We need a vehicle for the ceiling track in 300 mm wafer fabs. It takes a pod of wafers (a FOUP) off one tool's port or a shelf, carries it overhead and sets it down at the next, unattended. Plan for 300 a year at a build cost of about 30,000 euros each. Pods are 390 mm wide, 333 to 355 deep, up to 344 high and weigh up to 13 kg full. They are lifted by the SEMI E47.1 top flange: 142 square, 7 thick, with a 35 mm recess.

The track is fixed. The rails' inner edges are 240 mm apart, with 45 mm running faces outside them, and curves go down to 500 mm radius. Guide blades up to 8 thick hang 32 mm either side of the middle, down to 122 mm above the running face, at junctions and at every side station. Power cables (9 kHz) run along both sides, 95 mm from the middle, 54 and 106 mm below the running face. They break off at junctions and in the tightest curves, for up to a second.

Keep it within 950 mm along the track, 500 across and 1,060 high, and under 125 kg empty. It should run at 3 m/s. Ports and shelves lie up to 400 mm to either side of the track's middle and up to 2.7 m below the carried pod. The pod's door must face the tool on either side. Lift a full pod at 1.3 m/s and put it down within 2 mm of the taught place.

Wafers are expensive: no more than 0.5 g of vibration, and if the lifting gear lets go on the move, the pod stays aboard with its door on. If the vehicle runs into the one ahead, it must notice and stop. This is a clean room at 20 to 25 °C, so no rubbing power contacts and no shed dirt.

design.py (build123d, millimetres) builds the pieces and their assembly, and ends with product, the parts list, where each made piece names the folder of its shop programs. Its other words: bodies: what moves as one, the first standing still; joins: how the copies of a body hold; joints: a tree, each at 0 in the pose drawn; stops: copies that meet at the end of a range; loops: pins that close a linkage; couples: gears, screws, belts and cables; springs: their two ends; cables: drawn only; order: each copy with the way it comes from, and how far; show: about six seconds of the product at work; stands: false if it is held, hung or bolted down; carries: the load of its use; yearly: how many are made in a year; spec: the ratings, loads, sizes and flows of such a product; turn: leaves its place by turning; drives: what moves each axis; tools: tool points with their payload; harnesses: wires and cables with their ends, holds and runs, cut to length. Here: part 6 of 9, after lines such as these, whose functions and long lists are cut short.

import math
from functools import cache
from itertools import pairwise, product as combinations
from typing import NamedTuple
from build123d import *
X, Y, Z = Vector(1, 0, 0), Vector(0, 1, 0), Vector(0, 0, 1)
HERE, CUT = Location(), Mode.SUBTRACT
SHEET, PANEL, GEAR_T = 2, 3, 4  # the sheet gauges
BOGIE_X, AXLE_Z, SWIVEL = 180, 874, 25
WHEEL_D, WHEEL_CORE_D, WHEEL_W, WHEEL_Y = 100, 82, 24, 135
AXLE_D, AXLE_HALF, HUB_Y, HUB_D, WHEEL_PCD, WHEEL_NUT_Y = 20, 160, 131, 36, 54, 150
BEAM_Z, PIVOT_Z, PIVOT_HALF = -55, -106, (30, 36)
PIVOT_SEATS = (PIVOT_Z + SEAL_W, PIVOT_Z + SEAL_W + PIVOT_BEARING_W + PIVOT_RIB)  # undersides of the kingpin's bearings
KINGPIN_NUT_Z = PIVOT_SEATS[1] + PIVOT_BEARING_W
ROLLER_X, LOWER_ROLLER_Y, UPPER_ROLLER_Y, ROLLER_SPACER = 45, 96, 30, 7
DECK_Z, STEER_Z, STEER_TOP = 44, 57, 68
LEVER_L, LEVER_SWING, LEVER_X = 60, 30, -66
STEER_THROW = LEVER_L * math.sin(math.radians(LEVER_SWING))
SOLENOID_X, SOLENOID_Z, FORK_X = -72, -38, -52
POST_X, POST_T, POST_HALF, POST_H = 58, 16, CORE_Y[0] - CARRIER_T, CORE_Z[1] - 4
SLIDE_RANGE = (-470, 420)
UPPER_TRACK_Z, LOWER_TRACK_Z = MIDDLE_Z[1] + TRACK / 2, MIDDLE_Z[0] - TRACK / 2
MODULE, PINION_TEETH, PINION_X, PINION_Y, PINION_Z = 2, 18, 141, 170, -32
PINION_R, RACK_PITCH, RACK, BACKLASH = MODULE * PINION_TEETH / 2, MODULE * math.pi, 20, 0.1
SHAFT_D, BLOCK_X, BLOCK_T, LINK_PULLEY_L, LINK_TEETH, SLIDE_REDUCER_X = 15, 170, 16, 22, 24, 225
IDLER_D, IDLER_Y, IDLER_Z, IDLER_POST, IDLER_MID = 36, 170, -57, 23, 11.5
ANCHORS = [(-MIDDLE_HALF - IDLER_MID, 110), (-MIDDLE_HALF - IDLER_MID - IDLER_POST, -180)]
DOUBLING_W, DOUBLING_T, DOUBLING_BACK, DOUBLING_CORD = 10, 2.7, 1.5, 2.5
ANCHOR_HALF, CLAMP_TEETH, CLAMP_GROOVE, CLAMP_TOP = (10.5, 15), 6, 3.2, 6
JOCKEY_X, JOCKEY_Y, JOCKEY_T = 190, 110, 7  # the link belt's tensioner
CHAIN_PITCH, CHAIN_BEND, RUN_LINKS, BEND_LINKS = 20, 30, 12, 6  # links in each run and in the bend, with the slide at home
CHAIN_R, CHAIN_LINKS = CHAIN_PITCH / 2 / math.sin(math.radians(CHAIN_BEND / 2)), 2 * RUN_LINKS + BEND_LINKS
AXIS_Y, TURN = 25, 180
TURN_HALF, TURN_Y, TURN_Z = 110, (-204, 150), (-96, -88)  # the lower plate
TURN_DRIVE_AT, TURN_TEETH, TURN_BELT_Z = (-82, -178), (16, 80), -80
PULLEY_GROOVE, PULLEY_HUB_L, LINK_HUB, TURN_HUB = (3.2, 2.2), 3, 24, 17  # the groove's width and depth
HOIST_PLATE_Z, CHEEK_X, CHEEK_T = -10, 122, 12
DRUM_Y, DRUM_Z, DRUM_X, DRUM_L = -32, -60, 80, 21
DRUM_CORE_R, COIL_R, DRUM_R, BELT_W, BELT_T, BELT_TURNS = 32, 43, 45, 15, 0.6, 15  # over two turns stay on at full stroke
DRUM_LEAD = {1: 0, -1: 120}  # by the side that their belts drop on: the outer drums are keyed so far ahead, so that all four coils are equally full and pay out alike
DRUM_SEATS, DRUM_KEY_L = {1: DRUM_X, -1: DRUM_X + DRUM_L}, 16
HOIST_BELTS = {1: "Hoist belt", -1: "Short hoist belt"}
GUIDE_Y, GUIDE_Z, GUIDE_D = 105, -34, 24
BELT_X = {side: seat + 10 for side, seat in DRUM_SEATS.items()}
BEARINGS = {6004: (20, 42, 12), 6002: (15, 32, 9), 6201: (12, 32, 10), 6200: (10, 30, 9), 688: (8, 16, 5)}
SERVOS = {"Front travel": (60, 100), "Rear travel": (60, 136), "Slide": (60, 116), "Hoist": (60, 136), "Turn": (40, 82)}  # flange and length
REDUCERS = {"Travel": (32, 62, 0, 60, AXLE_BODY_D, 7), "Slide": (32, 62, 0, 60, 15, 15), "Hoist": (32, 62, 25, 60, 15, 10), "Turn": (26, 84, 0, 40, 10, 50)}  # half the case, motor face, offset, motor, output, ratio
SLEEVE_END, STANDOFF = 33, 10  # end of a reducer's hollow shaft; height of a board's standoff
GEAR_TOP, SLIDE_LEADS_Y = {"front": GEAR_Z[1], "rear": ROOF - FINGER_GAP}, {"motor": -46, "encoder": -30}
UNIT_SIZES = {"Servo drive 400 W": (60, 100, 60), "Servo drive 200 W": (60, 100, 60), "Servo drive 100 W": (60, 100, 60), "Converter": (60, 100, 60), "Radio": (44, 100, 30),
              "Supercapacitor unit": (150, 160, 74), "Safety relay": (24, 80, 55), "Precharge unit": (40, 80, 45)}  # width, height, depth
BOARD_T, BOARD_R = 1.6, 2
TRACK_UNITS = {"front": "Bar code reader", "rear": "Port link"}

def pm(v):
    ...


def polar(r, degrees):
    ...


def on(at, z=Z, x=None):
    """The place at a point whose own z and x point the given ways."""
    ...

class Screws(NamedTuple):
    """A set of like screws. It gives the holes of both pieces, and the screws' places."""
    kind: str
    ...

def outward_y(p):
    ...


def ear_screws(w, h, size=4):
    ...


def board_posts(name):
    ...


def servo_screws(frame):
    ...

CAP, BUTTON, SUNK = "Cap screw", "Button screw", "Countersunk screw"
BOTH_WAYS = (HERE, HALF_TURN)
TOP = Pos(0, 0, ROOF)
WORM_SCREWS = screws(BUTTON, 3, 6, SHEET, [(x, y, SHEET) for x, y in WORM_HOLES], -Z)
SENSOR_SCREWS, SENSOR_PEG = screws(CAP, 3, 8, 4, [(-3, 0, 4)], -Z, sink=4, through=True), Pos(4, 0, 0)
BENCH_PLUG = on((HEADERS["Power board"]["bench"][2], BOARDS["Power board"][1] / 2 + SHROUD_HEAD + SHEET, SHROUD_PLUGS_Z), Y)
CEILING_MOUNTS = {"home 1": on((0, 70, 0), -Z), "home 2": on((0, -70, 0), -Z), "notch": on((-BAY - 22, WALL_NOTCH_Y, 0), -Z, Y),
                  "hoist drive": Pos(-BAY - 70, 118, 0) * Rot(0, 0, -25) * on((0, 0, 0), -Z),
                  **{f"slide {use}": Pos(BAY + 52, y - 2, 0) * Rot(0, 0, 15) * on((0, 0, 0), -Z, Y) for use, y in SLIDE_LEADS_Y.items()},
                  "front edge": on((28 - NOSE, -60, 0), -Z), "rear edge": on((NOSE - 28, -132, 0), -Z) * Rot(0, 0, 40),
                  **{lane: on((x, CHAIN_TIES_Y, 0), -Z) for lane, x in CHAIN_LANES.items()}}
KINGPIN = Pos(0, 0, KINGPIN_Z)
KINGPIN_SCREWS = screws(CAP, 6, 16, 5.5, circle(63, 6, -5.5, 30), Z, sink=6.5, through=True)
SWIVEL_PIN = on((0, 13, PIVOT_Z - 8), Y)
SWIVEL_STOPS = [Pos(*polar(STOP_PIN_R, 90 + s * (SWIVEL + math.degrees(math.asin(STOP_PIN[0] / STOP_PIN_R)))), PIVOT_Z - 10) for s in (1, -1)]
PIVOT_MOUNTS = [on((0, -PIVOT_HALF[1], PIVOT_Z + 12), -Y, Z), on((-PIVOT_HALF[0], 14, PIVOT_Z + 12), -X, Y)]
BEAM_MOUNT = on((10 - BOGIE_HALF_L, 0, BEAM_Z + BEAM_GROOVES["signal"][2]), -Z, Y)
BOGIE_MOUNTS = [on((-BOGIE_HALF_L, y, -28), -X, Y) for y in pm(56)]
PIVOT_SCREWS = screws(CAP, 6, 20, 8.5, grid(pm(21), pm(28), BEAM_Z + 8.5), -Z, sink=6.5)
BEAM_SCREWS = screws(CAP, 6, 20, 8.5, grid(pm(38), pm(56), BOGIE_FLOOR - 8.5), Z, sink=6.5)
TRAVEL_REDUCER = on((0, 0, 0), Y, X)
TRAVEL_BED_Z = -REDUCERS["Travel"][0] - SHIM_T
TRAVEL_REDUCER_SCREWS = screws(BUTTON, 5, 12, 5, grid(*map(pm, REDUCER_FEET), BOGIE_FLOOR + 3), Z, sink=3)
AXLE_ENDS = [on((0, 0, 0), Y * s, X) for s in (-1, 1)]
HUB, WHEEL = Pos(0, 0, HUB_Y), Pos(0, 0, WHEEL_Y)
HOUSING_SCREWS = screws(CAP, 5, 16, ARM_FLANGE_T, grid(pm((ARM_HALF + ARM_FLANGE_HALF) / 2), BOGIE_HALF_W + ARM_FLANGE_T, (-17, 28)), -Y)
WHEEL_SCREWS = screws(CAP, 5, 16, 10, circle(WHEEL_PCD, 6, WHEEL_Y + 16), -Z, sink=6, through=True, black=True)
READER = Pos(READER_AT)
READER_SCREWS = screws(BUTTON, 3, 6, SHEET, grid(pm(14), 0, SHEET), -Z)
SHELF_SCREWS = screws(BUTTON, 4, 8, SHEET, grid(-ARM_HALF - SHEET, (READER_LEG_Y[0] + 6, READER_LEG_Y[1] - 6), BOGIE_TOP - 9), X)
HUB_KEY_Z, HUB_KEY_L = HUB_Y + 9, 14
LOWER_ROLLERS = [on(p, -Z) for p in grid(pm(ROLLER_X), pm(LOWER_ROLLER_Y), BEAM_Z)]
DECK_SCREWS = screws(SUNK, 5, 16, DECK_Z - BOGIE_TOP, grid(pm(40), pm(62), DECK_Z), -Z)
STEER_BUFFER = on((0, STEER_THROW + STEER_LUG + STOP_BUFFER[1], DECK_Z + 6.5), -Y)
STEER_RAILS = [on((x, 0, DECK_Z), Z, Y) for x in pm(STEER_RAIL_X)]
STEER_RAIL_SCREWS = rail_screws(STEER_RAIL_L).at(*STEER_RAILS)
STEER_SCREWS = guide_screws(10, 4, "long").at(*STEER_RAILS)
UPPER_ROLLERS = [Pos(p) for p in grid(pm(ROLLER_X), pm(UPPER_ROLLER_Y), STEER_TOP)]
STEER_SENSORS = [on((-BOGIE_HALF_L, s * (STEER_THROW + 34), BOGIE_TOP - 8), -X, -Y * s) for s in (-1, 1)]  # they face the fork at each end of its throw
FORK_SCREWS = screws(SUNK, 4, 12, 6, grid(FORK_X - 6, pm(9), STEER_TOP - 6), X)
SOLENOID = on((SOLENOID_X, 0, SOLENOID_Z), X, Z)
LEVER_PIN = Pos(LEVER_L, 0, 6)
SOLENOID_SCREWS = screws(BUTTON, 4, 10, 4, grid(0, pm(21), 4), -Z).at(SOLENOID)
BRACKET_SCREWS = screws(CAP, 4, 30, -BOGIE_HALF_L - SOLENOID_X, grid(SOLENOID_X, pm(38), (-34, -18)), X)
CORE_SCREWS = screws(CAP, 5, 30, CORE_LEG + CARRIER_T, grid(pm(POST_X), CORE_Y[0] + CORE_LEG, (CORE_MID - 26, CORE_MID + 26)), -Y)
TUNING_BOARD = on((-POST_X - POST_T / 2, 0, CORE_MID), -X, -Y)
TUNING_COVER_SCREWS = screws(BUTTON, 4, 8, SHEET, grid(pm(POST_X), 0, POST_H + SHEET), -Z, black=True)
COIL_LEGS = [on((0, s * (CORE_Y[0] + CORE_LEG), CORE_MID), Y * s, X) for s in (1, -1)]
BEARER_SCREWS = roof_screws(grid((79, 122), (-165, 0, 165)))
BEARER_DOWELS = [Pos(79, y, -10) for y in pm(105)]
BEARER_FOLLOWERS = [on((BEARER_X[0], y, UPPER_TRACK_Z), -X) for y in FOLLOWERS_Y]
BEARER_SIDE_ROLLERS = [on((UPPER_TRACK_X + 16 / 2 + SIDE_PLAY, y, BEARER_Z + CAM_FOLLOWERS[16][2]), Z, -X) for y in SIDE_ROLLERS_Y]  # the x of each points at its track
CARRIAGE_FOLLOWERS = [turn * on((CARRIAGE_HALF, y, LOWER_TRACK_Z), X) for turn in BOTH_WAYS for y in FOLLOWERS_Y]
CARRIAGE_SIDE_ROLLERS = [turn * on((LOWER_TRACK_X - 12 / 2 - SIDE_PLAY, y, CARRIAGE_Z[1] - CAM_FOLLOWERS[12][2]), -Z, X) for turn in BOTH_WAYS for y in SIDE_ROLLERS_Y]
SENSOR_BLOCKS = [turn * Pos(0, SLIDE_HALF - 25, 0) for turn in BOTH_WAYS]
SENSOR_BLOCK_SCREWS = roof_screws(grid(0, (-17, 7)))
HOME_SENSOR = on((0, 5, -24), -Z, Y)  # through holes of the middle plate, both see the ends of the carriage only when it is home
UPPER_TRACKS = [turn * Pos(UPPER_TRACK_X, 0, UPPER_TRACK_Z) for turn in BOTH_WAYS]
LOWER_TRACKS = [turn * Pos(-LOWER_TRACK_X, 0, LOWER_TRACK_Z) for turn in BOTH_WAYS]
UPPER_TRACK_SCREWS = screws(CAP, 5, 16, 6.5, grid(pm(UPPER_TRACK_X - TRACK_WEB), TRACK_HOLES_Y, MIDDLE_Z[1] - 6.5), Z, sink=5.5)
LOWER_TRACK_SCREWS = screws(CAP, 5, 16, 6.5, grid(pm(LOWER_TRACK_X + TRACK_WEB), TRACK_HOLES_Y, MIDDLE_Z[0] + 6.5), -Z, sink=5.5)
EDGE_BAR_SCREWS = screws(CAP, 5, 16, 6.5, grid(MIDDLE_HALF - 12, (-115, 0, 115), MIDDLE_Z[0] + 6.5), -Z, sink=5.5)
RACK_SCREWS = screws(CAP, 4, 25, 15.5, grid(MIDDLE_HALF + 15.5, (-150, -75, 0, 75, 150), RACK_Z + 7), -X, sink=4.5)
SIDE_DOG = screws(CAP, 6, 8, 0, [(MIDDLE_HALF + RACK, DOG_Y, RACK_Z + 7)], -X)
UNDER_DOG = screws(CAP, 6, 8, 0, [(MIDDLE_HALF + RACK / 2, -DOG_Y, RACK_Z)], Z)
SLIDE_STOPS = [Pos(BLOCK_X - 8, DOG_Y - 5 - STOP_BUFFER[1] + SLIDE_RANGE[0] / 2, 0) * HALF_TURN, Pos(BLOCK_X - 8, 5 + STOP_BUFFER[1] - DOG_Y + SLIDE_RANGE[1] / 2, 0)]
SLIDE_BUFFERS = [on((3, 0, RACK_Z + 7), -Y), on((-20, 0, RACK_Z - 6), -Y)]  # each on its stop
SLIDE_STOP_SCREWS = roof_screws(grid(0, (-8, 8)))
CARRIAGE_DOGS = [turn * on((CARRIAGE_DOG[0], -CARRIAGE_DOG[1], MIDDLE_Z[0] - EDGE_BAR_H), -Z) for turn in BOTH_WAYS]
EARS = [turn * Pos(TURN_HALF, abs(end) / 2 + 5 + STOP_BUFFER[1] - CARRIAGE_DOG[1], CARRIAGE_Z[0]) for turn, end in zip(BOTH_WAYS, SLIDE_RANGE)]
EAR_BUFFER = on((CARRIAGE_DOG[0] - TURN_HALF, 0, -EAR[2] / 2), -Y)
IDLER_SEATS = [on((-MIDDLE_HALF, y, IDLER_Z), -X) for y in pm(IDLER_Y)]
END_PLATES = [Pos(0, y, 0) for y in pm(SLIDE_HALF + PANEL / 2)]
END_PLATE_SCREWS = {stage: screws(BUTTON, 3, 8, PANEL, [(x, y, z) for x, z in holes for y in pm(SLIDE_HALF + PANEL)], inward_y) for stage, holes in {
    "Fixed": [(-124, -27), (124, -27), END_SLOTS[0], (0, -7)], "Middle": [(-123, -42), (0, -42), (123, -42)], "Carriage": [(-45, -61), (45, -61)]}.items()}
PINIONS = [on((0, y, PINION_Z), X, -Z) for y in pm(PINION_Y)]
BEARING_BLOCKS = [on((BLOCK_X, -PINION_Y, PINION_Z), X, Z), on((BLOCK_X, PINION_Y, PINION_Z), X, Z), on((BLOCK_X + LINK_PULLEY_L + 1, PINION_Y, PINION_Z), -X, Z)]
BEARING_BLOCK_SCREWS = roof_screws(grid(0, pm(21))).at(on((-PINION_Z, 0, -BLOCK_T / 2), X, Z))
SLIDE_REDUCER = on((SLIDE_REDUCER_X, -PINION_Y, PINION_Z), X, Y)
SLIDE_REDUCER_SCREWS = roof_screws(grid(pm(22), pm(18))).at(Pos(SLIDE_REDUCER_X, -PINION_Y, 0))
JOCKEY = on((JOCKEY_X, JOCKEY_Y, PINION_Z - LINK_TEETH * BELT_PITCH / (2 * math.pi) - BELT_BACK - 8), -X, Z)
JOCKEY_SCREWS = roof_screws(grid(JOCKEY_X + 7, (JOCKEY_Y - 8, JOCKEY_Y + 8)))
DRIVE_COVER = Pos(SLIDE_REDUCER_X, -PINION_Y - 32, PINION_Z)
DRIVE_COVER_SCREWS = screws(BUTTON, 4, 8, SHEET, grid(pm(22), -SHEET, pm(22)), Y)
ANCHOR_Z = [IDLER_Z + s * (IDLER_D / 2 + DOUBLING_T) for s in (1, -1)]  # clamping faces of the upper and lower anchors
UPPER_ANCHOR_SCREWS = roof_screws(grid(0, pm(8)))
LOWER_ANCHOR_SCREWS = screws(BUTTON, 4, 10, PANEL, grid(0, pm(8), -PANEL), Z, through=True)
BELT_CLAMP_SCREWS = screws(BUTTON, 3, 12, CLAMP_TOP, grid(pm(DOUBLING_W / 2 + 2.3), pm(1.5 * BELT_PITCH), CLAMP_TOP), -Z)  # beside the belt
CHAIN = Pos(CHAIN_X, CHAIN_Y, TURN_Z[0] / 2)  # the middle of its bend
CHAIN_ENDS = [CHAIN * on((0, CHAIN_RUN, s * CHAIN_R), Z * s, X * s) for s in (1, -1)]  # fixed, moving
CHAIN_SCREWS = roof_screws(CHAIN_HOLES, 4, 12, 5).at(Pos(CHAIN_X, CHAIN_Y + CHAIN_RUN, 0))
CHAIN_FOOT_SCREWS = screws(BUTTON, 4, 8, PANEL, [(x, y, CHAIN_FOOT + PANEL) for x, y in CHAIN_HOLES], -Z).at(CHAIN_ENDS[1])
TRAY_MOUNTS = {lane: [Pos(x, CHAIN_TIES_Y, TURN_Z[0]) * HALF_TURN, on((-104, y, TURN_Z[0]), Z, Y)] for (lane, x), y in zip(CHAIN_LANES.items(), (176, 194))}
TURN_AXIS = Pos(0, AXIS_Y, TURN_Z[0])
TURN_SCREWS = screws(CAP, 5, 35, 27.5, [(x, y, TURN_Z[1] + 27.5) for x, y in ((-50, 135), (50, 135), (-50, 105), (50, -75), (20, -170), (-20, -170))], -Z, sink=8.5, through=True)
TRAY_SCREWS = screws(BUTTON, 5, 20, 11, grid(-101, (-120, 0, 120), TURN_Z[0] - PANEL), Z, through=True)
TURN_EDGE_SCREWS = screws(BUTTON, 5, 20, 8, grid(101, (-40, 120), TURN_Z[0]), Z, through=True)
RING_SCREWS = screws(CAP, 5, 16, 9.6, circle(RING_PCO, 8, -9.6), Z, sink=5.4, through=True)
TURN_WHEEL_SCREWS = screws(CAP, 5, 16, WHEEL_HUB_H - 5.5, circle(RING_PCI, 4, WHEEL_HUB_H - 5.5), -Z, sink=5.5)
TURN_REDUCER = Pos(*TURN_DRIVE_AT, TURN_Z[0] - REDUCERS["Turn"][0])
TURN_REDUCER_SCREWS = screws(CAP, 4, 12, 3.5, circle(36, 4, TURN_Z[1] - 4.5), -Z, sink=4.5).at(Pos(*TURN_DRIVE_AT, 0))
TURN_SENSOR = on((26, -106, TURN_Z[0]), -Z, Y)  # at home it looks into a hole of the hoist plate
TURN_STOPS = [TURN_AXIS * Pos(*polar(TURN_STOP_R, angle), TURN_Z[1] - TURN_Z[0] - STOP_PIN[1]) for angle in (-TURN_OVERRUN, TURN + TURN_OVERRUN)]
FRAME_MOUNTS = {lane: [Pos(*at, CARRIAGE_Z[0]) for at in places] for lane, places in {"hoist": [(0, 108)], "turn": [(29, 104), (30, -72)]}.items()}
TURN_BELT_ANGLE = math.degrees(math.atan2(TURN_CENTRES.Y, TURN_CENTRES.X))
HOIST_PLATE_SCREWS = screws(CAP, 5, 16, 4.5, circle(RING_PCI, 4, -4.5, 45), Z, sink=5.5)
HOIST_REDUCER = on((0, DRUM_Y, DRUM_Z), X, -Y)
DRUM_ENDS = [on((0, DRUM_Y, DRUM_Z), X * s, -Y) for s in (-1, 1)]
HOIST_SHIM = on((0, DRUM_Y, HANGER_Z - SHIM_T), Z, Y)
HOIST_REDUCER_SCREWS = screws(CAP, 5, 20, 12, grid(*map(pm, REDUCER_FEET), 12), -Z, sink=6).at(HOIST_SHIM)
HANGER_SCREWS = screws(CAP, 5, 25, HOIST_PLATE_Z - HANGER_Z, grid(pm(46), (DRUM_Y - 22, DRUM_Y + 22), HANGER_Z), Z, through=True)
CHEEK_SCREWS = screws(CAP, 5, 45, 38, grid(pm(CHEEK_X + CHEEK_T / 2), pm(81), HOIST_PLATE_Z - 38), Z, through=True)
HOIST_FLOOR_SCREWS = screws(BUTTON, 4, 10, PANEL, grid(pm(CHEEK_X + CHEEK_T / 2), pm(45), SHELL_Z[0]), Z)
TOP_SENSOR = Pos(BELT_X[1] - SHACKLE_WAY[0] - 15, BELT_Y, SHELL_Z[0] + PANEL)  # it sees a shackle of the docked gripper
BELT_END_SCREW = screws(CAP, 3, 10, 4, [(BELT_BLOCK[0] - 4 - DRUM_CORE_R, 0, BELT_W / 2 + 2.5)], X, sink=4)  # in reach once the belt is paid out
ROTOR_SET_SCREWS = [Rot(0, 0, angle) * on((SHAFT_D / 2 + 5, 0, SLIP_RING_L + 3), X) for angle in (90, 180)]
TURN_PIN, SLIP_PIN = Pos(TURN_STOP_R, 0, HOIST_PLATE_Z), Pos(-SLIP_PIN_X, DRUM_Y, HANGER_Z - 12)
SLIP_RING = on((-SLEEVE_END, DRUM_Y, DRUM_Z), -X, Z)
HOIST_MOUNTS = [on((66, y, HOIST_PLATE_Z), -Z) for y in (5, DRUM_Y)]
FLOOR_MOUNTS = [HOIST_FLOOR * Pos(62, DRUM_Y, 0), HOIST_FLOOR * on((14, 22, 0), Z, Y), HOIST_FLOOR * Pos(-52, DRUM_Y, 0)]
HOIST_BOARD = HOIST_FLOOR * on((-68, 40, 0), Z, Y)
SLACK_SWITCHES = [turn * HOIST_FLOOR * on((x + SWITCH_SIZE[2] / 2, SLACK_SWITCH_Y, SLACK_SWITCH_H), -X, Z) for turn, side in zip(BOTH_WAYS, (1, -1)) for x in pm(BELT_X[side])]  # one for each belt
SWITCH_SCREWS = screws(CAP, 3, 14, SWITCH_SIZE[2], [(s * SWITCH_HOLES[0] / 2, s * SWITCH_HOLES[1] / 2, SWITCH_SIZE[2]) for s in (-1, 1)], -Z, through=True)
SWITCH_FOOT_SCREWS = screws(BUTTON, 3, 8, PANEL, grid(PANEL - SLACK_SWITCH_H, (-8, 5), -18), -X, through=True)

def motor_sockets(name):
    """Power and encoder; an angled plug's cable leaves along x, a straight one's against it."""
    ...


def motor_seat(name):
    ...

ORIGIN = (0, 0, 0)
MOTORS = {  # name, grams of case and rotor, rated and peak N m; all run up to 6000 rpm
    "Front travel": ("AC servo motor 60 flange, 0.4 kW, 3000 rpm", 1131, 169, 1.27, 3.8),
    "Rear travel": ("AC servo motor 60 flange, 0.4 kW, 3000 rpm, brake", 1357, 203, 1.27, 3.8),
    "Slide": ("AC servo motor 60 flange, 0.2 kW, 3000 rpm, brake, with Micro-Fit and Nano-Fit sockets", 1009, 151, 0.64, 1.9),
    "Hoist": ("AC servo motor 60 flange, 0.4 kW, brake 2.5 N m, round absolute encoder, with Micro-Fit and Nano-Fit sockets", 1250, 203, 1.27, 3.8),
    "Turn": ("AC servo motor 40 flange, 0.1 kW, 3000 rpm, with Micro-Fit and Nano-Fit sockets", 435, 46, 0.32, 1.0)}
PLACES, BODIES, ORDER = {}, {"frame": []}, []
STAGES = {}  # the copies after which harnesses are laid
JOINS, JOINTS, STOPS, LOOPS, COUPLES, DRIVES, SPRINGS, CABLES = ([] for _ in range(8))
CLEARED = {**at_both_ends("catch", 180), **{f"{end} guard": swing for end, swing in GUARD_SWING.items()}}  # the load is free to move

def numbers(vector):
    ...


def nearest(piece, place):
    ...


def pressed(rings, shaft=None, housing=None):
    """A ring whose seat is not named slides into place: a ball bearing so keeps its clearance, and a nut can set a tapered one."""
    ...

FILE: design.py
def drive(joint, by, rated, peak, speed, brake=False):
    DRIVES.append({"joint": joint, "by": by, "rated": round(rated, 1), "peak": round(peak, 1), "speed": round(speed), "brake": brake})


def flat_belt(width, cord, finish, way):
    """The way of its middle, as body, point and direction; its width lies along x."""
    count = round(width / cord)
    for k in range(count):
        CABLES.append({"d": cord, "finish": finish, "through": [[body, numbers(Vector(*p) + X * cord * (k - (count - 1) / 2)), v] for body, p, v in way]})


def reducer_of(axis):
    return axis.split()[-1].title()


def fit_reducer(bench, axis, shaft, way, travel, turn=HERE):
    """The bench lies at the reducer; shaft is the joint of its output. Gives the copies of the output and of the motor."""
    name = reducer_of(axis)
    rotor = bench.joint(f"{axis.lower()} rotor", "hinge", motor_seat(name))
    _, output, inlet = bench.step([bench.lay(f"{name} reducer"), bench.lay(f"{name} reducer output", turn, shaft), bench.lay(f"{name} reducer input", body=rotor.body)], way, travel)
    COUPLES.append({"follows": rotor.body, "drive": shaft, "ratio": REDUCERS[name][-1], "between": [inlet, output], "unit": True})
    motor = rotor.step([rotor.lay(f"{axis} motor", body=bench.body), rotor.lay(f"{axis} motor shaft")], -Z, 40)
    rotor.at(body=bench.body).screw(servo_screws(SERVOS[axis][0]))
    return output, motor


def servo_drive(joint, motor, axis, leverage, speed, belt=math.inf):
    """leverage: all that lies between the reducer's output and the joint, with the losses. The drive is limited to what a timing belt bears, and to twice that for a moment."""
    name, _, _, rated, peak = MOTORS[axis]
    gain = REDUCERS[reducer_of(axis)][-1] * leverage
    drive(joint, motor, min(rated * gain, belt), min(peak * gain, 2 * belt), speed, "brake" in name)


def fit_worm_motor(bench, joint, swing, axis=Z, fixing=WORM_SCREWS):
    """The bench lies at the motor; gives the bench of its shaft."""
    shaft = bench.joint(joint, "hinge", axis=axis, travel=(0, swing))
    case, _, _, output = bench.step([*map(bench.lay, ("Worm gearbox", "Worm motor", "Worm tags")), shaft.lay("Worm shaft")], -Z, 45)
    drive(joint, [case, output], 0.5, 1, 144, brake=True)
    bench.screw(fixing)
    return shaft


def fit_guides(bench, use, rails, rail_screw_set, blocks, body, way):
    for place in rails:
        bench.put(f"{use} rail", place=place)
    bench.screw(rail_screw_set)
    for place in blocks:
        bench.at(body=body).put(f"{use} block", way, 50 if use == "Steering" else 45, place)


def fit_sensors(bench, kind, *places):
    bench.many(f"{kind} sensor", places, 20)
    bench.screw(SENSOR_SCREWS.at(*places))


def fit_tie_mounts(bench, places):
    bench.many("Tie mount", places, 16)


def fit_unit(bench, name):
    bench.put(name)
    bench.screw(ear_screws(*UNIT_SIZES[name][:2]))


def fit_board(bench, name):
    posts = board_posts(name)
    bench.many("Standoff", posts.seats, 10)
    bench.put(name, travel=20, place=Pos(0, 0, STANDOFF))
    top = bench.at(Pos(0, 0, STANDOFF + BOARD_T))
    if name == "Power board":
        top.many("Shroud post", posts.seats, 10)
    else:
        top.screw(Screws(CAP, 3, 6, BOARD_T, posts.seats))


def fit_shroud(bench):
    """It goes on over the plugs, once the vehicle is wired."""
    shroud = bench.aside()
    shroud.put("Hole plug", travel=12, place=BENCH_PLUG, snap=shroud.put("Power shroud"))
    bench.fit(shroud, travel=65)
    bench.screw(Screws(CAP, 3, 6, SHEET, board_posts("Power board").seats).at(Pos(0, 0, SHEET)))


def fit_tyred(bench, name):
    core = bench.put(f"{name} core")
    bench.put(f"{name} tyre", overmould=core)
    return core


def fit_roller(bench, joint, tyred=True):
    """A guide roller or belt idler on its bearing and shoulder screw."""
    roller = bench.joint(joint, "hinge", Pos(0, 0, IDLER_MID)).aside(Pos(0, 0, -IDLER_MID))
    core = fit_tyred(roller, "Roller") if tyred else roller.put("Idler")
    rings = roller.bearing(6200, Pos(0, 0, ROLLER_SPACER), bench.body, joint)
    JOINS.append([rings[1], core, "press"])
    roller.put("Circlip", travel=15, place=Pos(0, 0, ROLLER_SPACER + BEARINGS[6200][2]), snap=core)
    bench.put("Roller spacer", travel=15)
    bench.fit(roller, travel=20)
    bench.put("Shoulder screw 10", travel=40)


def fit_pulley(shaft, use, teeth):
    bench = shaft.aside()
    pulley = bench.put(f"{use} pulley")
    JOINS.extend([flange, pulley, "press"] for flange in bench.many(f"{use} flange", [on((0, 0, z), way) for z, way in zip(teeth, (-Z, Z))], 10))
    shaft.fit(bench, travel=90)
    return pulley


def build_wheel_set(bogie, end):
    frame = bogie.aside()
    frame.put("Bogie frame")
    frame.put("Reducer shim", travel=80, place=Pos(0, 0, TRAVEL_BED_Z))
    axle = frame.joint(f"{end} travel", "hinge", TRAVEL_REDUCER).aside()
    _, motor = fit_reducer(frame.at(TRAVEL_REDUCER), f"{end.title()} travel", axle.body, -Y, 80)
    servo_drive(axle.body, motor, f"{end.title()} travel", 0.9, math.degrees(3500 / (WHEEL_D / 2)))
    for socket in motor_sockets(f"{end.title()} travel"):
        frame.put("Motor plug", Y, 20, TRAVEL_REDUCER * motor_seat("Travel") * socket, press=motor[0])  # it is pushed on and latches
    shaft = axle.put("Axle")
    axle.put("Key 8x32", X, 15)
    frame.fit(axle, travel=240)
    for side, arm in zip(AXLE_ENDS, BOTH_WAYS[::-1]):
        fixed, turning = frame.at(side), frame.at(side, axle.body)
        frame.put("Axle housing", Y, 100, arm)
        frame.screw(HOUSING_SCREWS.at(arm))
        pressed(fixed.bearing(6004, Pos(0, 0, HUB_Y - 12), axle.body, bogie.body, travel=50), shaft)
        turning.put(f"Key 6x{HUB_KEY_L}", X, 15, Pos(0, 0, HUB_KEY_Z))
        turning.put("Wheel hub", place=HUB)
        turning.put("Wheel nut", place=Pos(0, 0, WHEEL_NUT_Y))
        wheel = turning.aside(WHEEL)
        fit_tyred(wheel, "Wheel")
        turning.fit(wheel)
        turning.screw(WHEEL_SCREWS)
    frame.screw(TRAVEL_REDUCER_SCREWS)
    fit_tie_mounts(frame, BOGIE_MOUNTS)
    shelf = frame.aside()
    shelf.put("Reader shelf")
    shelf.put(TRACK_UNITS[end], -Z, place=READER)
    shelf.screw(READER_SCREWS.at(READER))
    frame.fit(shelf)
    frame.screw(SHELF_SCREWS)
    bogie.fit(frame)
    bogie.screw(BEAM_SCREWS)


def build_steering(bogie, end):
    carriage = bogie.joint(f"{end} steering", "slide", Pos(0, -STEER_THROW, STEER_Z), Y, (0, round(2 * STEER_THROW))).at(Pos(0, 0, -STEER_Z))
    deck = bogie.put("Steering deck")
    bogie.screw(DECK_SCREWS)
    fit_guides(bogie, "Steering", STEER_RAILS, STEER_RAIL_SCREWS, [Pos(0, -STEER_THROW, 0) * rail for rail in STEER_RAILS], carriage.body, -X)
    stops = [bogie.put("Steering buffer", travel=10, place=side * STEER_BUFFER, glue=deck) for side in BOTH_WAYS[::-1]]
    plate = carriage.put("Steering carriage")
    STOPS.extend({"joint": carriage.body, "at": at, "between": [plate, stop]} for at, stop in zip((0, round(2 * STEER_THROW)), stops))
    carriage.screw(STEER_SCREWS)
    carriage.put("Steering fork", -X, 20)
    carriage.screw(FORK_SCREWS)
    for k, place in enumerate(UPPER_ROLLERS, 1):
        fit_roller(carriage.at(place), f"{end} upper roller {k}")
    bracket = bogie.aside()
    bracket.put("Solenoid bracket")
    lever = bracket.joint(f"{end} steer", "hinge", SOLENOID * Rot(0, 0, LEVER_SWING), -Z, (0, 2 * LEVER_SWING))
    drive(lever.body, lever.step([bracket.lay("Solenoid", SOLENOID), lever.lay("Solenoid shaft")], -Z, 20), 0.9, 0.9, 300)
    bracket.screw(SOLENOID_SCREWS)
    lever = lever.at(Pos(0, 0, LEVER_X - SOLENOID_X))
    lever.put("Steering lever", travel=30)
    lever.put("Set screw", travel=8, place=on((-8.5, 0, 3), -X))
    lever.put("Cam follower 10", travel=10, place=LEVER_PIN)
    LOOPS.append({"between": [carriage.body, lever.body], "type": "slot", "at": lever.point(LEVER_L, 0, 11), "axis": bogie.way(X), "along": bogie.way(Z)})
    bogie.fit(bracket, -X, 30)
    bogie.screw(BRACKET_SCREWS)
    fit_sensors(bogie, "End", *STEER_SENSORS)


def fit_kingpin(roof):
    kingpin = roof.put("Kingpin", place=KINGPIN)
    roof.screw(KINGPIN_SCREWS.at(KINGPIN))
    return kingpin, roof.put("Stop pin", travel=20, place=SWIVEL_PIN, press=kingpin)


def build_bogie(roof, end, kingpin, stop_pin):
    bogie = roof.joint(f"{end} bogie", "hinge", Pos(0, 0, PIVOT_Z), travel=pm(SWIVEL), holds_by="load").at(Pos(0, 0, -PIVOT_Z))  # the track's sides steer it by the lower rollers
    pivot = bogie.aside()
    housing = pivot.put("Pivot block")
    pressed(pivot.bearing(32906, Pos(0, 0, PIVOT_SEATS[0]), roof.body, bogie.body, -Z), kingpin, housing)
    pivot.put("Pivot seal", -Z, 20, Pos(0, 0, PIVOT_Z), press=housing)
    pressed(pivot.bearing(32906, on((0, 0, KINGPIN_NUT_Z), -Z), roof.body, bogie.body, -Z), housing=housing)
    for at, place in zip(pm(SWIVEL), SWIVEL_STOPS):
        STOPS.append({"joint": bogie.body, "at": at, "between": [pivot.put("Stop pin", -Z, 20, place, press=housing), stop_pin]})
    fit_tie_mounts(pivot, PIVOT_MOUNTS)
    roof.fit(pivot, travel=70)
    roof.put("Lock nut", place=Pos(0, 0, KINGPIN_NUT_Z))
    beam = bogie.aside()
    beam.put("Roller beam")
    fit_tie_mounts(beam, [BEAM_MOUNT])
    bogie.fit(beam)
    bogie.screw(PIVOT_SCREWS)
    build_wheel_set(bogie, end)
    for k, place in enumerate(LOWER_ROLLERS, 1):
        fit_roller(bogie.at(place), f"{end} lower roller {k}")
    build_steering(bogie, end)


def build_pickup(roof):
    fit_board(roof.at(TUNING_BOARD), "Tuning board")
    for side, leg in zip(BOTH_WAYS, COIL_LEGS):
        core = roof.put("Pickup core", Y, place=side, glue=roof.put("Core carrier", Y, place=side))
        roof.many("Core screw", CORE_SCREWS.at(side).seats, CORE_SCREWS.length + 1)
        roof.put("Pickup coil", travel=90, place=leg, glue=core)
        roof.put("Coil cap", travel=90, place=leg, glue=core)
    STAGES["pickup"] = roof.last
    roof.put("Tuning cover", travel=POST_H)
    roof.screw(TUNING_COVER_SCREWS)


def build_slide_drive(roof, rack):
    """Two pinions, tied by a belt, hand the rack on to each other."""
    pulleys = []
    for name, place, y, block_place in zip(("Drive pinion", "Second pinion"), PINIONS, pm(PINION_Y), BEARING_BLOCKS):
        unit = roof.aside()
        shaft = unit.joint(name.lower(), "hinge", place * Pos(0, 0, BLOCK_X))
        pinion = shaft.put(name, place=Pos(0, 0, PINION_X - BLOCK_X))
        unit.put("Bearing block", travel=110, place=block_place)
        pressed(unit.bearing(6002, block_place * Pos(0, 0, -9), shaft.body, roof.body, travel=100), pinion)
        shaft.put("Key 5x16", X, 15, Pos(0, 0, LINK_PULLEY_L / 2))
        pulleys.append(fit_pulley(shaft, "Link", (PULLEY_HUB_L, LINK_PULLEY_L - PULLEY_HUB_L)))
        if y < 0:
            shaft.put("Key 5x25", X, 15, Pos(0, 0, SLIDE_REDUCER_X - BLOCK_X))
            COUPLES.append({"follows": shaft.body, "drive": "slide", "ratio": math.degrees(1 / PINION_R), "between": [pinion, rack]})
        roof.fit(unit, X, 40)
        roof.screw(BEARING_BLOCK_SCREWS.at(block_place))
    belt = roof.wind("Link belt", on((BLOCK_X + LINK_PULLEY_L / 2, -PINION_Y, PINION_Z), X, Y))  # endless: looped over slack, then tensioned by the jockey
    COUPLES.append({"follows": "second pinion", "drive": "drive pinion", "ratio": 1, "between": pulleys[::-1], "belt": belt})
    outboard = roof.aside(BEARING_BLOCKS[2])
    outboard.put("Bearing block")
    pressed(outboard.bearing(6201, Pos(0, 0, -9), "second pinion", roof.body), pinion)
    roof.fit(outboard, -Z, 30)
    roof.screw(BEARING_BLOCK_SCREWS.at(BEARING_BLOCKS[2]))
    jockey = roof.aside()
    jockey.put("Jockey bracket")
    jockey.put("Washer", place=JOCKEY)
    jockey.put("Cam follower 16", place=JOCKEY * Pos(0, 0, 1.6))
    jockey.put("Nut", -Z, place=JOCKEY * Pos(0, 0, -JOCKEY_T - 5.2))
    roof.fit(jockey, X, 30)
    roof.screw(JOCKEY_SCREWS)
    gearmotor = roof.aside(SLIDE_REDUCER)
    _, motor = fit_reducer(gearmotor, "Slide", "drive pinion", Z, 70, Rot(0, 0, -90))
    servo_drive("slide", motor, "Slide", 0.9 * 1000 / PINION_R, 360 / 2, belt=450)  # the carriage goes twice as fast
    roof.fit(gearmotor, travel=70)
    roof.screw(SLIDE_REDUCER_SCREWS)
    roof.put("Drive cover", -Y, 100, DRIVE_COVER)
    roof.screw(DRIVE_COVER_SCREWS.at(DRIVE_COVER))
    fit_tie_mounts(roof, [CEILING_MOUNTS[f"slide {use}"] for use in SLIDE_LEADS_Y])


def build_turn_unit(carriage):
    plate = carriage.put("Turn plate")
    JOINS.extend([pin, plate, "press"] for pin in carriage.many("Stop pin", TURN_STOPS, 25))  # past both ends of the range: they save the cables if the turn overruns
    fit_sensors(carriage, "Face", TURN_SENSOR)
    hoist = carriage.joint("turn", "hinge", TURN_AXIS, travel=(0, TURN), after=CLEARED)
    hoist.step([hoist.lay("Turn bearing outer ring", on(ORIGIN, -Z), carriage.body), hoist.lay("Turn bearing inner ring", on(ORIGIN, -Z))], -Z, 30)
    carriage.screw(RING_SCREWS.at(TURN_AXIS))
    wheel = hoist.put("Turn wheel")
    hoist.screw(TURN_WHEEL_SCREWS)
    lay = Pos(*TURN_DRIVE_AT, TURN_BELT_Z) * Rot(0, 0, TURN_BELT_ANGLE)
    shaft, gearmotor = carriage.joint("turn pulley", "hinge", lay), carriage.aside(TURN_REDUCER)
    output, motor = fit_reducer(gearmotor, "Turn", shaft.body, -Z, 40, Rot(0, 0, TURN_BELT_ANGLE))
    servo_drive("turn", motor, "Turn", 0.55 * TURN_TEETH[1] / TURN_TEETH[0], 26, belt=16)
    carriage.fit(gearmotor, -Z, 40)
    carriage.screw(TURN_REDUCER_SCREWS)
    JOINS.append([pulley := fit_pulley(shaft, "Turn", pm(5)), output, "press"])
    belt = carriage.wind("Turn belt", lay)  # endless: looped over slack, then tensioned by shifting the reducer
    COUPLES.append({"follows": shaft.body, "drive": "turn", "ratio": TURN_TEETH[1] / TURN_TEETH[0], "between": [pulley, wheel], "belt": belt})
    frame = carriage.put("Turn frame")
    for ear in EARS:
        carriage.put("Slide buffer", travel=10, place=ear * EAR_BUFFER, glue=frame)
    carriage.screw(TURN_EDGE_SCREWS)
    fit_tie_mounts(carriage, sum(FRAME_MOUNTS.values(), []))


def chain_pins(travel=0):
    """Where the drag chain's pins lie with the carriage so far from home: the bend rolls along half as far."""
    pins = []
    for k in range(CHAIN_LINKS + 1):
        past = k - RUN_LINKS + travel / 2 / CHAIN_PITCH  # links from the start of the bend
        up, out = polar(CHAIN_R, CHAIN_BEND * min(max(past, 0), BEND_LINKS))
        pins.append(Vector(0, travel / 2 - out + CHAIN_PITCH * max(-past, past - BEND_LINKS, 0), up))
    return pins


def chain_bends(travel=0):
    """The angle of each link to the one before it."""
    pins = chain_pins(travel)
    headings = [0, *((b - a).get_angle(-Y) for a, b in zip(pins, pins[1:]))]
    return [b - a for a, b in zip(headings, headings[1:])]


def slide_pose(travel):
    """The slide's joint, and those of the links that pass through the bend on the way to -y."""
    turns = [round(bend - home, 2) for bend, home in zip(chain_bends(travel), chain_bends())]
    return {"slide": travel / 2, **{f"chain link {k + 1}": turns[k] for k in range(RUN_LINKS, CHAIN_LINKS)}}


def hang_chain(chain):
    pins, bends = chain_pins(), chain_bends()
    for k, (pin, bend) in enumerate(zip(pins, bends), 1):
        link = chain.joint(f"chain link {k}", "hinge", Pos(pin) * Rot(sum(bends[:k]), 0, 0), X, (round(-1 - bend), round(CHAIN_BEND + 1 - bend)), limp=True)
        link.wind("Chain link", how="opened")
        chain = chain.at(body=link.body)
    LOOPS.append({"between": [chain.body, "carriage"], "at": chain.point(*pins[-1]), "axis": numbers(X)})

def build_slide(roof):
    for side in BOTH_WAYS:
        bearer = roof.aside(side)
        bar = bearer.put("Slide bearer")
        bearer.many("Cam follower 16", BEARER_FOLLOWERS + BEARER_SIDE_ROLLERS, 35)
        for pin, place in zip(("Dowel", "Diamond pin"), BEARER_DOWELS):
            bearer.put(pin, travel=20, place=place, press=bar)
        roof.fit(bearer, -Z)
    for place in SENSOR_BLOCKS:
        roof.put("Sensor block", -Z, place=place)
        roof.screw(SENSOR_BLOCK_SCREWS.at(place))
        fit_sensors(roof, "Face", place * HOME_SENSOR)
    roof.screw(BEARER_SCREWS.at(*BOTH_WAYS))
    fit_tie_mounts(roof, [place for key, place in CEILING_MOUNTS.items() if not key.startswith("slide")])
    STAGES["bearers"] = roof.last

    stroke = [end / 2 for end in SLIDE_RANGE]
    middle = roof.joint("slide", "slide", Pos(0, 0, UPPER_TRACK_Z), Y, stroke, after=CLEARED).aside(Pos(0, 0, -UPPER_TRACK_Z))
    middle.put("Middle plate")
    for upper, lower, side in zip(UPPER_TRACKS, LOWER_TRACKS, BOTH_WAYS):
        middle.put("Slide track", place=upper)
        middle.put("Slide track", -Z, place=lower)
        middle.put("Edge bar", -Z, place=side)
    middle.screw(UPPER_TRACK_SCREWS, LOWER_TRACK_SCREWS, EDGE_BAR_SCREWS.at(*BOTH_WAYS))
    rack = middle.put("Rack", X)
    middle.screw(RACK_SCREWS)
    dogs = middle.screw(SIDE_DOG) + middle.screw(UNDER_DOG)
    middle.put("Idler post", place=IDLER_SEATS[1])
    for k, place in enumerate((IDLER_SEATS[0], IDLER_SEATS[1] * Pos(0, 0, IDLER_POST)), 1):
        fit_roller(middle.at(place), f"idler {k}", tyred=False)
    roof.fit(middle, -Y, 420)
    build_slide_drive(roof, rack)
    for name, place, face, at, dog in zip(("Slide stop", "Slide stop hook"), SLIDE_STOPS, SLIDE_BUFFERS, stroke, dogs):
        stop = roof.aside(place)
        STOPS.append({"joint": "slide", "at": at, "between": [dog, stop.put("Slide buffer", travel=10, place=face, glue=stop.put(name))]})
        roof.fit(stop, -Z, 90)
    roof.screw(SLIDE_STOP_SCREWS.at(*SLIDE_STOPS))

    carriage = middle.joint("carriage", "slide", Pos(0, 0, LOWER_TRACK_Z), Y, stroke).aside(Pos(0, 0, -LOWER_TRACK_Z))
    build_turn_unit(carriage)
    sledge = carriage.aside()
    sledge.put("Slide carriage")
    sledge.many("Cam follower 16", CARRIAGE_FOLLOWERS, 20)
    sledge.many("Cam follower 12", CARRIAGE_SIDE_ROLLERS, 25)
    carriage.fit(sledge)
    carriage.screw(TURN_SCREWS)
    roof.fit(carriage, -Y, 420)
    for at, dog, ear in zip(stroke, roof.at(body="slide").many("Shoulder screw 10", CARRIAGE_DOGS, 30), EARS):
        STOPS.append({"joint": "carriage", "at": at, "between": [nearest("Slide buffer", TOP * ear), dog]})
    COUPLES.append({"follows": "carriage", "drive": "slide", "ratio": 1, "cable": True})

    tray = carriage.aside()
    tray.put("Chain tray", place=Pos(0, 0, TURN_Z[0]))
    tray.put("Chain bracket", -Z, place=CHAIN_ENDS[1])
    tray.screw(CHAIN_FOOT_SCREWS)
    fit_tie_mounts(tray, sum(TRAY_MOUNTS.values(), []))
    for (x, y), turn_y in zip(ANCHORS, pm(IDLER_Y)):
        for bench, name, foot, face, way, fixing in ((roof, "Upper anchor", 0, ANCHOR_Z[0], -Z, UPPER_ANCHOR_SCREWS), (tray, "Lower anchor", TURN_Z[0], ANCHOR_Z[1], Z, LOWER_ANCHOR_SCREWS)):
            anchor = bench.aside(Pos(x, y, 0))
            anchor.put(name, place=Pos(0, 0, foot))
            anchor.put("Doubling belt end", place=on((0, 0, face), way))
            anchor.put("Belt clamp", place=on((0, 0, face), way))
            anchor.screw(BELT_CLAMP_SCREWS.at(on((0, 0, face), way)))
            bench.fit(anchor, outward_y((x, y)))
            bench.screw(fixing.at(Pos(x, y, foot)))
        out, r = outward_y((x, turn_y)), (IDLER_D + DOUBLING_T) / 2
        clamp_end = y + out.Y * ANCHOR_HALF[1]
        flat_belt(DOUBLING_W, DOUBLING_CORD, "black rubber", [
            ["frame", roof.point(x, clamp_end, IDLER_Z + r), numbers(out)], ["slide", roof.point(x, turn_y, IDLER_Z + r), numbers(out)], ["slide", roof.point(x, turn_y + out.Y * r, IDLER_Z), numbers(-Z)],
            ["slide", roof.point(x, turn_y, IDLER_Z - r), numbers(-out)], ["carriage", roof.point(x, clamp_end, IDLER_Z - r), numbers(-out)]])
    roof.put("Chain anchor", -Z, 100, CHAIN_ENDS[0])
    roof.screw(CHAIN_SCREWS)
    roof.fit(tray, -Z)
    roof.at(body="carriage").screw(TRAY_SCREWS)
    hang_chain(roof.at(CHAIN))
    for stage, body in (("Carriage", "carriage"), ("Middle", "slide"), ("Fixed", "frame")):
        for place, way in zip(END_PLATES, (-Y, Y)):
            roof.at(body=body).put(f"{stage} end plate", way, 40, place)
        roof.at(body=body).screw(END_PLATE_SCREWS[stage])


def build_hoist(hoist):
    hoist.put("Hoist plate", -Z, 70)
    hoist.screw(HOIST_PLATE_SCREWS)
    fit_tie_mounts(hoist, HOIST_MOUNTS)
    winch = hoist.aside()
    mean_r = (DRUM_CORE_R + COIL_R) / 2  # the coils shrink as they pay out: the ratio is that of half a coil, the drive's force that of a full one
    drums = winch.joint("winch", "hinge", HOIST_REDUCER, -Z).aside()
    _, motor = fit_reducer(winch.at(HOIST_REDUCER), "Hoist", "winch", Y, 60)
    servo_drive("hoist", motor, "Hoist", 0.9 * 1000 / COIL_R, 1900)  # with a load it runs at 1500
    winch.put("Reducer shim", place=HOIST_SHIM)
    winch.put("Stator pin", place=SLIP_PIN, press=winch.put("Reducer hanger"))
    winch.screw(HOIST_REDUCER_SCREWS)
    shaft = drums.put("Drum shaft")
    drums.put("Key 5x25", X, 15)
    winch.fit(drums, travel=200)
    for name, side in zip(("Front cheek", "Rear cheek"), DRUM_ENDS):
        turning = winch.at(side, "winch")
        if name == "Front cheek":
            winch.step([winch.lay("Slip ring stator", SLIP_RING), winch.lay("Slip ring rotor", SLIP_RING, "winch")], -X, 110)
            winch.at(SLIP_RING, "winch").many("Set screw", ROTOR_SET_SCREWS, 8)
        else:
            turning.put("Drum spacer", travel=110, place=Pos(0, 0, SLEEVE_END))
        for sy, belt in HOIST_BELTS.items():
            seat = Pos(0, 0, DRUM_SEATS[sy]) * Rot(0, 0, DRUM_LEAD[sy] * side.z_axis.direction.X)
            turning.put(f"Key 5x{DRUM_KEY_L}", X, 8, seat * Pos(0, 0, DRUM_L / 2))
            reel = turning.aside(seat)
            reel.put("Drum")
            reel.wind(belt, on((0, 0, BELT_W / 2 + 2.5), -Z * side.z_axis.direction.X))  # all four clockwise about x, as they leave
            reel.screw(BELT_END_SCREW)
            turning.fit(reel)
        cheek = winch.aside()
        cheek.put(name)
        pressed(cheek.bearing(6201, side * Pos(0, 0, CHEEK_X), "winch", hoist.body, -Z), shaft)
        if name == "Front cheek":
            for sy, piece in ((-1, "Wide guide axle"), (1, "Narrow guide axle")):
                build_belt_guide(cheek, piece, sy)
        winch.fit(cheek, side.z_axis.direction, 280)
    COUPLES.append({"follows": "winch", "drive": "hoist", "ratio": math.degrees(1 / mean_r), "cable": True})
    hoist.fit(winch, -Z, 120)
    hoist.screw(CHEEK_SCREWS, HANGER_SCREWS)
    floor = hoist.aside()
    floor.put("Hoist floor")
    fit_sensors(floor, "End", TOP_SENSOR)
    fit_tie_mounts(floor, FLOOR_MOUNTS)
    fit_board(floor.at(HOIST_BOARD), "Hoist board")
    for place in SLACK_SWITCHES:
        switch = floor.aside(place)
        switch.put("Switch bracket")
        switch.step([switch.lay("Slack switch"), switch.lay("Slack switch lever")], Z, 20)
        switch.screw(SWITCH_SCREWS)
        floor.fit(switch, X)
        floor.screw(SWITCH_FOOT_SCREWS.at(place))
    hoist.fit(floor, -Z)
    hoist.screw(HOIST_FLOOR_SCREWS)
    STAGES["hoist"] = hoist.last


def build_belt_guide(cheek, piece, sy):
    guide = cheek.aside(on((0, sy * GUIDE_Y, GUIDE_Z), X))
    axle = guide.put(piece)
    for side in (Rot(180, 0, 0), HERE):
        roller = guide.joint(f"belt roller {len(PLACES.get('Belt roller', [])) + 1}", "hinge", side * Pos(0, 0, BELT_X[sy])).aside()
        housing = roller.put("Belt roller")
        for z, way in ((-10, -Z), (5, Z)):
            pressed(roller.bearing(688, Pos(0, 0, z), guide.body, roller.body, way), housing=housing)
        guide.fit(roller)
        guide.put("Guide sleeve" if sy > 0 else "Guide spacer", place=side * Pos(0, 0, BELT_X[sy] + 10), press=axle)
    cheek.fit(guide)
